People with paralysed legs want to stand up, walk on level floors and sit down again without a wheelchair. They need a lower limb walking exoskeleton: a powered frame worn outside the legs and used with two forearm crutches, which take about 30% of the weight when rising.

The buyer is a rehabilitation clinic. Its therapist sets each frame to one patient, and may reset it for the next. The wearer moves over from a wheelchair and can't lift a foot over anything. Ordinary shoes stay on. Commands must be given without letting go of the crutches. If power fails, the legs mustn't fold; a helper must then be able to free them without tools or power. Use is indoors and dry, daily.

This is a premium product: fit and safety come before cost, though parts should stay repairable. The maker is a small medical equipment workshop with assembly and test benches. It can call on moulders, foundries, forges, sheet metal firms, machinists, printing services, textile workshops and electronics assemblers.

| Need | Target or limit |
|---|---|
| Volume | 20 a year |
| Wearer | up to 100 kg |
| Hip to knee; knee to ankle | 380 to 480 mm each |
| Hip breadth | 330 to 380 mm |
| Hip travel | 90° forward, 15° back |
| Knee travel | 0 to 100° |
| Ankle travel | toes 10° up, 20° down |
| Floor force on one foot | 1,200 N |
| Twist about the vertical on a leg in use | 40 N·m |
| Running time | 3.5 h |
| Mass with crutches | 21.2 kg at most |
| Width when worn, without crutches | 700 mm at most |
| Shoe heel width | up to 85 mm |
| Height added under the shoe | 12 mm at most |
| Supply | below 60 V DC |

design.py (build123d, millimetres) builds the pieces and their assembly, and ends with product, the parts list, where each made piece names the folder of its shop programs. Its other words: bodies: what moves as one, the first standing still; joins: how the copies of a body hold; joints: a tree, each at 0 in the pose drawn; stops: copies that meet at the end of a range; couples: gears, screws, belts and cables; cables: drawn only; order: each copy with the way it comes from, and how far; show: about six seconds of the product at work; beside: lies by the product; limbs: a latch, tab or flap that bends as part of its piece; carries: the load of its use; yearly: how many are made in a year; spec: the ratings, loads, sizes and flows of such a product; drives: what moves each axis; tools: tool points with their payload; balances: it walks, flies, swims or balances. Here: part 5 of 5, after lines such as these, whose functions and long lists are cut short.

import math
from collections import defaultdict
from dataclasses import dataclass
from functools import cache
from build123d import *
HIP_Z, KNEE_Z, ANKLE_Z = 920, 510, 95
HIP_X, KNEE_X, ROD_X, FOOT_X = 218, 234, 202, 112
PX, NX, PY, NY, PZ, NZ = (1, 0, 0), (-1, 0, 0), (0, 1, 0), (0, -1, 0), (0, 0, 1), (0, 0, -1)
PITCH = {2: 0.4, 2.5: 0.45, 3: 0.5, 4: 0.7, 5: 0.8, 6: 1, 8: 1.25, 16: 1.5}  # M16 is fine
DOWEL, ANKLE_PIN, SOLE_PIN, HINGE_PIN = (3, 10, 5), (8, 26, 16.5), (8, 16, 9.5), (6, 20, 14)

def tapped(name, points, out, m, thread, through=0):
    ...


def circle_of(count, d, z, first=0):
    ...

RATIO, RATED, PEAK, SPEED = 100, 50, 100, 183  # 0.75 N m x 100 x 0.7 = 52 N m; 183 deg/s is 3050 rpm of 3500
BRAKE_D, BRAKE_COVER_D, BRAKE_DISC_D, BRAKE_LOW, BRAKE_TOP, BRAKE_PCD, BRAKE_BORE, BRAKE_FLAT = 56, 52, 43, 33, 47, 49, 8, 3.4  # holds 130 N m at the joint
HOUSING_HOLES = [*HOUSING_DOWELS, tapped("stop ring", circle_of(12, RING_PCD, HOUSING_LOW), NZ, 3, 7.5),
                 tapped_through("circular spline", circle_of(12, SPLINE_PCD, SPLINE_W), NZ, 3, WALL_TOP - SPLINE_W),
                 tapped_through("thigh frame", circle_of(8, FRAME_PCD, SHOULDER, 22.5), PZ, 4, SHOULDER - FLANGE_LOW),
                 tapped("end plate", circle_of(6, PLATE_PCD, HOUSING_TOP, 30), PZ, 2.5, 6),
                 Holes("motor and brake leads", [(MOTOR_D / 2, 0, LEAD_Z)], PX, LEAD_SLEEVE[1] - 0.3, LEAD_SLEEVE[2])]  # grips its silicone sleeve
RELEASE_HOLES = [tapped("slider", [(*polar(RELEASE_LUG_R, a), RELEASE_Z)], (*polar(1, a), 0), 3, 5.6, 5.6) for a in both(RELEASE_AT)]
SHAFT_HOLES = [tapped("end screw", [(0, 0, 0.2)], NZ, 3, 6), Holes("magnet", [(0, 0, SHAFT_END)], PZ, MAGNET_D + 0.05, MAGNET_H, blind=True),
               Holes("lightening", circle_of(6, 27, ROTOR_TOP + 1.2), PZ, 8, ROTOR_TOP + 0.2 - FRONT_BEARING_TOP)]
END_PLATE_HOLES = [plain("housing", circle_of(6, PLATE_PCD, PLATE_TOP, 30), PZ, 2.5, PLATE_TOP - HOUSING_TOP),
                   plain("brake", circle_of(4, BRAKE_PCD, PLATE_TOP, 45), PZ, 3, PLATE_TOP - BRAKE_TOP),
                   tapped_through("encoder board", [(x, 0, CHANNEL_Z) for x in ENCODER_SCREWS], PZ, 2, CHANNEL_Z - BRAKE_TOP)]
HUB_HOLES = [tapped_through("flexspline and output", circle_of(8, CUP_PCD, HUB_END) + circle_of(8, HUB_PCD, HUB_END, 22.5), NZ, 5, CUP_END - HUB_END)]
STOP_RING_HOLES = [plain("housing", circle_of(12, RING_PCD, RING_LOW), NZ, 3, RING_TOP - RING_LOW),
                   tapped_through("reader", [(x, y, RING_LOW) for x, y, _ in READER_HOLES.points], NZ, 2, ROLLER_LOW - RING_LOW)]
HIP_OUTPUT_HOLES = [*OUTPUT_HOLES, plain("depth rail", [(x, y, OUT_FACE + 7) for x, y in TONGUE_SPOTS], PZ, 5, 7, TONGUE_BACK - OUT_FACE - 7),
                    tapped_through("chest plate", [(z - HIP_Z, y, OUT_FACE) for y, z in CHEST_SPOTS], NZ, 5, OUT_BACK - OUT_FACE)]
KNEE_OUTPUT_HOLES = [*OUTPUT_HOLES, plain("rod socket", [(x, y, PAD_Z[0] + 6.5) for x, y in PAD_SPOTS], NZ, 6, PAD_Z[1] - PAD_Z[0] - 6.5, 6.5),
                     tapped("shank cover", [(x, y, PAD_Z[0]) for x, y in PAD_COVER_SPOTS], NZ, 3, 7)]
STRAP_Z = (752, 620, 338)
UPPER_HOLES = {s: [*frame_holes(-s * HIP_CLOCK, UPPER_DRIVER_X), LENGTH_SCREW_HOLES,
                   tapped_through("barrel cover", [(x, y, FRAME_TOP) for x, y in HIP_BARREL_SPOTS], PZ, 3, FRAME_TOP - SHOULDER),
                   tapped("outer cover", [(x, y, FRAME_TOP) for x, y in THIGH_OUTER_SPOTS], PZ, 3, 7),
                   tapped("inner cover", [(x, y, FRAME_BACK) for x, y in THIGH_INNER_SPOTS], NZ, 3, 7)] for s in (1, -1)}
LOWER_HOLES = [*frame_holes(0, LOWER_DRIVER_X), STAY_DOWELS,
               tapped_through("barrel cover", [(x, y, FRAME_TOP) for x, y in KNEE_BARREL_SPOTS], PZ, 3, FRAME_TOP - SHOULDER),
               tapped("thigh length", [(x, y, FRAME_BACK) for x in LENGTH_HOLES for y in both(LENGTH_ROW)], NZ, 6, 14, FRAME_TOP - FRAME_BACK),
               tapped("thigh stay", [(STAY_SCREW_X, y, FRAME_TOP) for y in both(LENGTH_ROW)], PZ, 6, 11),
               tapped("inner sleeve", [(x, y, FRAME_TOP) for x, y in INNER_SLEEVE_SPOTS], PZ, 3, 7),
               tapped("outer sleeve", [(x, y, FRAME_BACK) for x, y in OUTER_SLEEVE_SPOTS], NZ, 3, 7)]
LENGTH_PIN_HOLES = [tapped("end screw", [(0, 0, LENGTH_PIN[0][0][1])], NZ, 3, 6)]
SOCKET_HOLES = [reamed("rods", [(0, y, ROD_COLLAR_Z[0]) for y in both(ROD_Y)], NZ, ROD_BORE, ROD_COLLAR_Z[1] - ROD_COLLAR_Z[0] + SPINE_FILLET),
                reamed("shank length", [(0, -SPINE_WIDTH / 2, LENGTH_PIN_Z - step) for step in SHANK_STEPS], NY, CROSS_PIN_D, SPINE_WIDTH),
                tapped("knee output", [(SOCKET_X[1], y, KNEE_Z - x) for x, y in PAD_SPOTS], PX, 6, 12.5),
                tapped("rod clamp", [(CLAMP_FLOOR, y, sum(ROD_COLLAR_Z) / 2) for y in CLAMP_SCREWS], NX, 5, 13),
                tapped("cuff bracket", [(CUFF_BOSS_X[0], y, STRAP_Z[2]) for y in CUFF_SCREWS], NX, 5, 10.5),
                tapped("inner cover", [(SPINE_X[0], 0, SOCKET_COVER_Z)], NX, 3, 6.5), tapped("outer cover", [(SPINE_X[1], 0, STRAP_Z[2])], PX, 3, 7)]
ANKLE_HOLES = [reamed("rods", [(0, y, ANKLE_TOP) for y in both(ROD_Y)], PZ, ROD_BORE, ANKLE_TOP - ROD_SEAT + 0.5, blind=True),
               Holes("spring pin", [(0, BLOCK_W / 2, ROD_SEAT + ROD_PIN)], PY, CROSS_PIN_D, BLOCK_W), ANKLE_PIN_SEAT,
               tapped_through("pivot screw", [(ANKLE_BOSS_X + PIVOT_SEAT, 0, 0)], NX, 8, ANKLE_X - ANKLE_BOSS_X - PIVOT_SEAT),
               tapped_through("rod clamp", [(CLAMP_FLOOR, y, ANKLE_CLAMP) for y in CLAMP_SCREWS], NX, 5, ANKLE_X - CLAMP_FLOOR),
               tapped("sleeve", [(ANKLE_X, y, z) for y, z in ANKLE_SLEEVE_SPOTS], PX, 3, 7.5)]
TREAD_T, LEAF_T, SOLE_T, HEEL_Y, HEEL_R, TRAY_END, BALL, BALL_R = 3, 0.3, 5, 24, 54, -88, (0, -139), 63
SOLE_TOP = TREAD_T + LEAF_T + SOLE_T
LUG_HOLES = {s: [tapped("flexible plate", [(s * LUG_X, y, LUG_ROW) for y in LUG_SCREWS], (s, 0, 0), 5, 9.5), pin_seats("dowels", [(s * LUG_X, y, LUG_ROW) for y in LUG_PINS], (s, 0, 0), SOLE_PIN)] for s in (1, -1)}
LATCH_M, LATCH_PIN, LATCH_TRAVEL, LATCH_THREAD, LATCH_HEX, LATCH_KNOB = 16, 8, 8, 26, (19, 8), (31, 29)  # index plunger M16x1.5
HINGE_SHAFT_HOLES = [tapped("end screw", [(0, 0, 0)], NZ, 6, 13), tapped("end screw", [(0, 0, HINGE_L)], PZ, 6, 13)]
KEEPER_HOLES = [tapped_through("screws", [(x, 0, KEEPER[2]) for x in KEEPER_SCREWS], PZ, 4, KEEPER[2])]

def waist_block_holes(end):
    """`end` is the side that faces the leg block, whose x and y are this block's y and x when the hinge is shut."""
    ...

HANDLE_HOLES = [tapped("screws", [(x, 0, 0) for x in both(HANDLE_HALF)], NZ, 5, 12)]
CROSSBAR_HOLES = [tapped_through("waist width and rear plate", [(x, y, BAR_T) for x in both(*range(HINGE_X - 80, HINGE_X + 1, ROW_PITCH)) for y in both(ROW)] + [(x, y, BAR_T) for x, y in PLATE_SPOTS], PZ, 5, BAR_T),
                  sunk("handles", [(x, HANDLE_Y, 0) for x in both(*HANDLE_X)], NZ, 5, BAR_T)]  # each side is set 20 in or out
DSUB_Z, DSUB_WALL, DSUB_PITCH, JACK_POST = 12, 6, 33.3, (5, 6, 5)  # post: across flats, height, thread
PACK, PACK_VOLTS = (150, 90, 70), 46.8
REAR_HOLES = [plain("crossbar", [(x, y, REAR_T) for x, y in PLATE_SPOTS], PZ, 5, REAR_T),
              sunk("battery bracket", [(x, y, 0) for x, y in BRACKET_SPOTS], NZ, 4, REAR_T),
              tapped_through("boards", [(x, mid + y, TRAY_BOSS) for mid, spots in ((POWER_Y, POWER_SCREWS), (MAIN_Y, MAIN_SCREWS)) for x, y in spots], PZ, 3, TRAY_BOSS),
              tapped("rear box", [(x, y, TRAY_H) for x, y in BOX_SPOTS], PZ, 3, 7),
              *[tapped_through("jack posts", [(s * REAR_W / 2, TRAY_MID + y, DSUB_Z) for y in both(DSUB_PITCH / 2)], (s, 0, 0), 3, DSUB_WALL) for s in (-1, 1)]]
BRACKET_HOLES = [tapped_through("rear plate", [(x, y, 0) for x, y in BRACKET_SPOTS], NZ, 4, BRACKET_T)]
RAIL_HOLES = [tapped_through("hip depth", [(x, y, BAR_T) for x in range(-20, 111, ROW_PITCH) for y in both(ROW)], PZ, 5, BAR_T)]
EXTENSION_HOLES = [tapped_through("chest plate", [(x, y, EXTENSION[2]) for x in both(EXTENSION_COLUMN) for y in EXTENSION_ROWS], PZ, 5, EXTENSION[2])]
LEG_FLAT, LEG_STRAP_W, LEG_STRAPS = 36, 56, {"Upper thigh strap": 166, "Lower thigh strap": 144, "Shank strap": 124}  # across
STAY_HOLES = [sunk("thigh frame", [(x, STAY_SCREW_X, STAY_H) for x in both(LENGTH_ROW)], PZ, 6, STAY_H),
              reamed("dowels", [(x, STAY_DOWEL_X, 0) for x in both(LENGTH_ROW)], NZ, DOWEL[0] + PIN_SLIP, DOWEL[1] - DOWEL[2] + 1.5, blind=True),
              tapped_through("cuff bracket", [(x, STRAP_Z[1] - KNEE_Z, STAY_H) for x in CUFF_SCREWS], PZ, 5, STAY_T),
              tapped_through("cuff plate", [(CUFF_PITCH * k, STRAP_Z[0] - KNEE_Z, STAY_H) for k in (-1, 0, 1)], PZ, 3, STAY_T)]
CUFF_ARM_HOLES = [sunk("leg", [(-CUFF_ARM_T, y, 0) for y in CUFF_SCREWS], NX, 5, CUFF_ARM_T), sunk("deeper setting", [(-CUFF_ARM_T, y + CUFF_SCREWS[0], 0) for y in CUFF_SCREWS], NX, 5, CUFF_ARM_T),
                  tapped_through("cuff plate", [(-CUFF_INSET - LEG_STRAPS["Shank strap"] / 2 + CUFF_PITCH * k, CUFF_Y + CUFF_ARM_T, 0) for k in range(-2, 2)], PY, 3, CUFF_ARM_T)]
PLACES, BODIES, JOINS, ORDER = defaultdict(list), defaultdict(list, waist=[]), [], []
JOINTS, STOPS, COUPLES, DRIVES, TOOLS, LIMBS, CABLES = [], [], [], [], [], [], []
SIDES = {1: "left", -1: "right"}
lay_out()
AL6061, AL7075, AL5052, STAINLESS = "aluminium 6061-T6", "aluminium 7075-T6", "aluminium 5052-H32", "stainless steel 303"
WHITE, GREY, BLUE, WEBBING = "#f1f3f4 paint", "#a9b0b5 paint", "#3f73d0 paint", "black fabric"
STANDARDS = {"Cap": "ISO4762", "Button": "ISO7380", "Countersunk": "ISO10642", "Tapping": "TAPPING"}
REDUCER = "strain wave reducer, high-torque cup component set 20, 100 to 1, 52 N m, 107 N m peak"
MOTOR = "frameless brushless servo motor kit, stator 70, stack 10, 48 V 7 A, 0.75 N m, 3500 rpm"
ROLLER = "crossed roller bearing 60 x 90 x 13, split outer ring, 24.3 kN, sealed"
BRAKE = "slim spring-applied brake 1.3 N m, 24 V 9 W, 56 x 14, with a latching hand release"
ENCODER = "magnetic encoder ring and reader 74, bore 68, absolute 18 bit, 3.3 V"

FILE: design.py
STOP_BUTTON = "emergency stop switch with short body, hole 16, red mushroom 30, two break contacts, 60 V 2 A"
BUCKLE = "flat side-release belt buckle with a ladder lock on each half, for webbing 50 x 2"
PLUNGER = "index plunger M16x1.5, pin 8, travel 8, with rest position"
LEG_CABLE = "leg cable 2 x 2.5 + 4 x 0.25 mm2, made up with a D-sub 7W2 plug 60 V 30 A and a moulded boot, 380 apart"
CRUTCH = "forearm crutch, adjustable, aluminium, 130 kg"


def threads(tables):
    return [{"male": False, "d": h.tap, "pitch": PITCH[h.tap], "from": p, "to": list(Vector(p) - Vector(h.out) * h.thread)} for h in tables if h.tap for p in h.points]


def made(material, finish, pieces):
    """Pieces of one material and finish, each with its hole tables if it has threads."""
    pieces = pieces if isinstance(pieces, dict) else dict.fromkeys(pieces, [])
    return {name: {"folder": name.lower().replace(" ", "_"), "material": material, "finish": finish, **({"threads": threads(holes)} if threads(holes) else {})} for name, holes in pieces.items()}

def bought(name, material, finish, grams, **more):
    return {"bought": name, "material": material, "finish": finish, "grams": grams, **more}


def stride(swing, stance):
    """One step: the swinging leg lifts, reaches forward and lands while the other pushes back. Its ankle stays toes up, as it left the floor."""
    joints = [f"{swing} {joint}" for joint in ("hip", "knee", "belt tail")] + [f"{stance} {joint}" for joint in ("hip", "knee", "ankle", "belt tail")]
    return [{"move": dict(zip(joints, angles)), "seconds": 0.7} for angles in ((35, 65, 35, -4, 3, 4, 0), (24, 4, 24, -15, 6, 12, 0))]


product = {
    "name": "Lower limb walking exoskeleton",
    "yearly": 20,
    "pieces": {
        **made(AL7075, "aluminium", {"Drive housing": HOUSING_HOLES, "Bearing carrier": [], "Cup clamp": [], "End plate": END_PLATE_HOLES, "Output hub": HUB_HOLES, "Stop ring A": STOP_RING_HOLES, "Stop ring B": STOP_RING_HOLES,
                                     "Hip output": HIP_OUTPUT_HOLES, "Knee output": KNEE_OUTPUT_HOLES, "Left upper thigh frame": UPPER_HOLES[1], "Right upper thigh frame": UPPER_HOLES[-1],
                                     "Lower thigh frame": LOWER_HOLES, "Rod socket": SOCKET_HOLES, "Shank rod": [], "Rod clamp": [], "Ankle plate": ANKLE_HOLES, "Pivot cap": [], "End cap": [], "Chest plate": [], "Depth rail": RAIL_HOLES,
                                     "Left waist block": waist_block_holes(-1), "Right waist block": waist_block_holes(1), "Left leg block": [], "Right leg block": []}),
        **made("spring steel", "blackened steel", ["Flexible plate"]),  # hardened and tempered strip, 1400 MPa
        **made(AL7075, "black anodised aluminium", {"Left heel tray": LUG_HOLES[1], "Right heel tray": LUG_HOLES[-1]}),
        **made(AL6061, "aluminium", {"Crossbar": CROSSBAR_HOLES, "Rear plate": REAR_HOLES, "Battery bracket": BRACKET_HOLES, "Cuff bracket": CUFF_ARM_HOLES, "Handle": HANDLE_HOLES,
                                     "Chest extension": EXTENSION_HOLES, "Keeper": KEEPER_HOLES}),
        **made(AL7075, "dark grey anodised aluminium", {"Thigh stay": STAY_HOLES}),
        **made(AL5052, "aluminium", ["Cuff plate"]),
        **made("stainless spring steel 301", "stainless steel", ["Sole leaf"]),
        **made("stainless steel 420", "stainless steel", {"Hinge shaft": HINGE_SHAFT_HOLES}),  # 48 HRC
        **made(STAINLESS, "stainless steel", {"Rotor shaft": SHAFT_HOLES, "Ankle bush": [], "Length pin": LENGTH_PIN_HOLES}),
        **made("phosphor bronze", "bronze", ["Ankle spacer"]),
        **made("PA12", WHITE, ["Left hip outer barrel", "Right hip outer barrel", "Hip inner barrel", "Knee outer barrel", "Left knee inner barrel", "Right knee inner barrel", "Rear box", "Battery case", "Battery lid",
                               *[f"{side} {link} {half} cover" for side in ("Left", "Right") for link in ("thigh", "shank") for half in ("outer", "inner")]]),
        **made("PA12", GREY, ["Left outer sleeve", "Left inner sleeve", "Right outer sleeve", "Right inner sleeve", "Ankle sleeve", "Control head", "Control cap", "Battery latch"]),
        **made("PA12", "red paint", ["Hip release slider", "Knee release slider"]),
        **made("PA12", BLUE, ["Joint cap", "Ankle cap"]),
        **made("fabric", WEBBING, ["Left chest belt", "Right chest belt", "Belt keeper", "Left waist belt", "Right waist belt", *LEG_STRAPS, "Foot strap", "Foot strap anchor"]),
        **made("foam", "black foam", ["Cuff pad", *[name + part for name in LEG_STRAPS for part in (" pad", " flap")], "Chest belt pad", "Side pad", "Rear pad", "Back cushion"]),
        **made("foam", "black foam", ["Toe pad"]),  # firm EVA soling
        **made("rubber", "black rubber", ["Tread", "Heel pad"]),
        **made("FR4", "green", ["Driver board", "Rotor encoder board", "Main board", "Power board", "Remote board"]),
        "Circular spline": bought(REDUCER, "cast iron", "grey steel", 130),
        "Flexspline": bought(REDUCER, "alloy steel", "bright steel", 56),
        "Wave generator": bought(REDUCER, "bearing steel", "bright steel", 84),
        "Motor stator": bought(MOTOR, "laminated silicon steel", "steel", 89),
        "Motor windings": bought(MOTOR, "copper, potted", "copper", 104),
        "Motor rotor": bought(MOTOR, "steel ring with neodymium magnets", "nickel", 72),
        "Roller bearing outer ring": bought(ROLLER, "bearing steel", "ground steel", 173),
        "Roller bearing inner ring": bought(ROLLER, "bearing steel", "ground steel", 127),
        "Brake body": bought(BRAKE, "mild steel S235", "zinc steel", 150, threads=threads([tapped("end plate", circle_of(4, BRAKE_PCD, BRAKE_TOP, 45), PZ, 3, 7)])),
        "Brake disc": bought(BRAKE, "steel hub, disc with linings", "black linings", 10),
        "Brake release ring": bought(BRAKE, "hardened steel", "zinc steel", 13, threads=threads(RELEASE_HOLES)),
        "Joint encoder ring": bought(ENCODER, "stainless steel 430", "black magnetic rim on steel", 14),
        "Joint encoder reader": bought(ENCODER, "pbt", "black plastic", 2),
        "Rotor encoder magnet": {"bought": "MAGNET 4x2"},  # magnetised across its diameter
        "Front bearing outer ring": {"bought": "BEARING 6801"},
        "Front bearing inner ring": {"bought": "BEARING 6801"},
        "Rear bearing outer ring": {"bought": "BEARING 686"},
        "Rear bearing inner ring": {"bought": "BEARING 686"},
        "Bearing shim": bought("shim ring 10.4 x 12.8 x 0.5", "spring steel", "steel", 0.2),
        "Retaining ring": bought("flat snap ring for bore 13, 0.5 thick", "spring steel", "blackened steel", 0.15, flexible=True),
        "Lead sleeve": bought("silicone cable sleeve 8 x 10, cut to 7", "silicone", "black rubber", 0.2),
        "Shaft seal": bought("shaft seal 12 x 19 x 3, NBR", "rubber NBR", "black rubber", 1),
        "Key": bought("parallel key DIN 6885 A 3 x 3 x 10", "steel C45", "steel", 0.7),
        "End washer": bought("washer 3.2 x 12 x 1", "stainless steel 304", "stainless steel", 0.8),
        "Thermal pad": bought("thermal gap pad 36 x 44 x 4.5, pressed to 4, 5 W/mK, adhesive", "silicone", "grey rubber", 16),
        **{f"Dowel pin {d}x{length}": bought(f"hardened dowel pin {d} m6 x {length}, steel, ISO 8734", "bearing steel 100Cr6", "ground steel", grams)
           for (d, length, _), grams in ((DOWEL, 0.6), (HINGE_PIN, 4.4), (SOLE_PIN, 6.3), (ANKLE_PIN, 10.2))},
        "Spring pin": bought("slotted spring pin ISO 8752 6 x 40, heavy duty", "spring steel", "blackened steel", 5.5),
        "Disc spring": bought("disc spring DIN 2093 C, 40 x 20.4 x 1, 1020 N", "spring steel 51CrV4", "phosphated, dark grey", 7.3, flexible=True),
        "Hinge bush": bought("flanged plain bush 12 x 14 x 12, flange 20, plastic", "filled pa6 with solid lubricant", "dark grey plastic", 0.9),
        "Hinge latch body": bought(PLUNGER, "steel", "zinc steel", 35, threads=[{"male": True, "d": LATCH_M, "pitch": PITCH[LATCH_M], "from": [0, 0, -1], "to": [0, 0, -LATCH_THREAD]}]),
        "Hinge latch plunger": bought(PLUNGER, "steel pin, blackened, with a pa6 knob", "black plastic", 35),
        "Leg socket": bought("D-sub 7W2 panel socket 60 V 30 A, with leads to the boards", "pbt in a steel shell", "zinc steel", 14),
        "Leg plug": bought(LEG_CABLE, "pa6", "black plastic", 30),
        "Cable boot": bought("cable boot, moulded on the leg cable, for hole 13", "rubber", "black rubber", 4),
        "Jack post": bought("D-sub jack post M3, hexagon 5 x 6", "brass", "nickel", 1,
                            threads=[{"male": True, "d": 3, "pitch": PITCH[3], "from": [0, 0, 0], "to": [0, 0, -JACK_POST[1]]}, *threads([tapped("plug", [(0, 0, JACK_POST[1])], PZ, 3, JACK_POST[2])])]),
        "Emergency stop button body": bought(STOP_BUTTON, "pa6", "black plastic", 10, threads=[{"male": True, "d": 16, "pitch": 1, "from": [0, 0, -9.5], "to": [0, 0, -0.5]}]),
        "Emergency stop button head": bought(STOP_BUTTON, "pa6", "red plastic", 6),
        "Emergency stop button nut": bought(STOP_BUTTON, "pa6", "grey plastic", 1.5, threads=[{"male": False, "d": 16, "pitch": 1, "from": [0, 0, 0], "to": [0, 0, 4]}]),
        "Power switch": bought("snap-in rocker switch, round, for hole 20 in a wall of 2, 60 V DC 2 A", "pa6", "black plastic", 6),
        "Battery pack": bought("lithium-ion battery pack 13S2P, 46.8 V 7 Ah, 328 Wh, 30 A peak, with protection board and thermistor", "cells in shrink sleeve", "blue plastic", 1400),
        "Battery plug": bought("blind-mate battery connector, socket half, 2 poles, keyed, 60 V 40 A", "pa6", "black plastic", 6),
        "Pack socket": bought("XT60 connector, pin half, 2 poles, keyed, 60 V 30 A", "pa6", "yellow plastic", 3),
        "Pack plug": bought("XT60 connector, socket half, 2 poles, keyed, 60 V 30 A", "pa6", "yellow plastic", 4),
        "Battery inlet": bought("blind-mate battery connector, pin half, 2 poles, keyed, 60 V 40 A", "pa6", "black plastic", 8),
        "Battery gauge": bought("battery charge gauge for 13S lithium-ion, four lamps and a push button, 46.8 V 5 mA", "abs", "black plastic", 3),
        "Cap insert": {"bought": "INSERT M2.5x4"},
        "Seam insert": {"bought": "INSERT M2x3"},
        "Buckle socket": bought(BUCKLE, "pom", "black plastic", 12),
        "Buckle plug": bought(BUCKLE, "pom", "black plastic", 11),
        "Strap loop": bought("rectangular strap loop 60 x 10, wire 4", "stainless steel 304", "stainless steel", 14),
        **{name + " tape": bought("sew-on hook and loop tape, both halves, cut to length", "fabric", WEBBING, grams) for name, grams in zip((*LEG_STRAPS, "Foot strap"), (9, 6, 5, 4))},
        "Start button": bought("momentary push button 12 mm, red, 24 V 50 mA", "pa6", "red plastic", 2),
        "Mode button": bought("momentary push button 10 mm, metal, 24 V 50 mA, with a red and green LED ring 2 V 2 mA", "stainless steel 304", "stainless steel", 4),
        "Crutch handle": bought(CRUTCH, "pp", "#b4b6b4 plastic", 160),
        "Crutch tube": bought(CRUTCH, "aluminium", "#12479a paint", 170),
        "Crutch slider": bought(CRUTCH, "aluminium", "aluminium", 85),
        "Crutch collar": bought(CRUTCH, "pa6", "black plastic", 20),
        "Crutch ferrule": bought(CRUTCH, "rubber", "#ece6c8 rubber", 70),
        "Crutch forearm tube": bought(CRUTCH, "aluminium", "#12479a paint", 60),
        "Crutch cuff": bought(CRUTCH, "pp", "#b7c3c9 plastic", 40),
        "Crutch yoke": bought(CRUTCH, "pa6", "#12479a plastic", 26),
        "Crutch rivet": bought(CRUTCH, "steel", "chrome", 1),
        "Crutch grip cap": bought(CRUTCH, "pp", "#b4b6b4 plastic", 12),
        "Crutch button": bought(CRUTCH, "steel", "chrome", 2),
        **{name: {"bought": f"{STANDARDS[name.split()[0]]} {name.split()[2]}"} for name in PLACES if " screw " in name},
    },
    "bodies": BODIES,
    "joins": JOINS,
    "joints": JOINTS,
    "stops": STOPS,
    "couples": COUPLES,
    "limbs": LIMBS,
    "drives": DRIVES,
    "tools": TOOLS,
    "balances": True,  # it doesn't stand alone: the wearer balances it with the crutches
    "beside": [name for side in SIDES.values() for name in BODIES[side + " crutch"] if name.startswith("Crutch")],  # held in the wearer's hands
    # Rails: the pack gives 46.8 V and 30 A at most, through the inlet and a 30 A fuse on the power board; it is charged off the frame, and a gauge on its case shows the charge.
    #   A motor's 14 A flow at a part of the pack's voltage: standing up at peak torque and 45 deg/s draws 14 A in all. The controller holds the sum to 28 A, and each leg to 14 A.
    #   The power switch feeds the 12 V converter (contactor coil, main board); the main board makes 3.3 V.
    #   The main board charges the drivers' 800 uF through 47 ohm, and only then closes the sealed DC contactor (60 V, 40 A); it won't start if the rail is live before that.
    #   A chopper burns braking energy from 57 V on. Each driver makes its own 12 V and 3.3 V.
    # Stop button: one contact feeds the contactor's coil and the precharge, the other tells the main board, which drops the drivers' enable line.
    #   It is the helper's; the wearer halts the frame with the red button under the right thumb. Without power all four brakes hold.
    #   A helper then frees each joint with its red slider, which needs no supply: hips first, then the knees over a chair, against the drag of the gears.
    #   At each start the drivers try their brakes with a little torque, and the frame won't rise while one is still released.
    # Each leg: one cable from its plug on the back, with power (2 x 2.5 mm2) and bus (CAN, enable), which branches in its boot to the hip's and the knee's driver.
    # Each drive: motor (7 A rated, 14 A for seconds, on a plug for 15 A and 30 A peak) on the driver's bridge, brake on its pulsed low-side switch,
    #   rotor encoder board and joint encoder reader on its two SPI plugs.
    # The main board's beeper sounds before each move, on a fault, and from a fifth of the charge down, which leaves 45 minutes to sit down.
    # Crutch: both buttons go to the remote board, which runs on a CR2032 and reaches the main board by radio. The mode button's ring flashes the mode chosen.
    "cables": CABLES,
    "order": ORDER,
    "show": [*stride("left", "right"), *stride("right", "left"), *stride("left", "right"),
             {"move": {"right hip": 62, "right knee": 85, "right ankle": 10, "right belt tail": 70, "left hip": 0, "left knee": 0, "left ankle": 0, "left belt tail": 0}, "seconds": 1},
             {"move": {"right hip": 0, "right knee": 0, "right ankle": 0, "right belt tail": 0}, "seconds": 1}],
    "carries": [{"on": ["Left heel tray-1", "Right heel tray-1"], "newtons": 1000}],
    "spec": {"grams": 21200, "volts": PACK_VOLTS, "watts": 85, "run_hours": 3.5,
             "loads": [{"on": "Cuff plate-1", "newtons": round(1000 * PEAK / (KNEE_Z - STRAP_Z[2])), "way": PY}, {"on": "Left heel tray-1", "newtons": 1200, "way": PZ, "at": [FOOT_X, TRAY_END, SOLE_TOP - SOLE_T]},
                       {"joint": "left ankle", "newton_metres": 106}, {"joint": "left donning hinge", "newton_metres": 40}]},
}
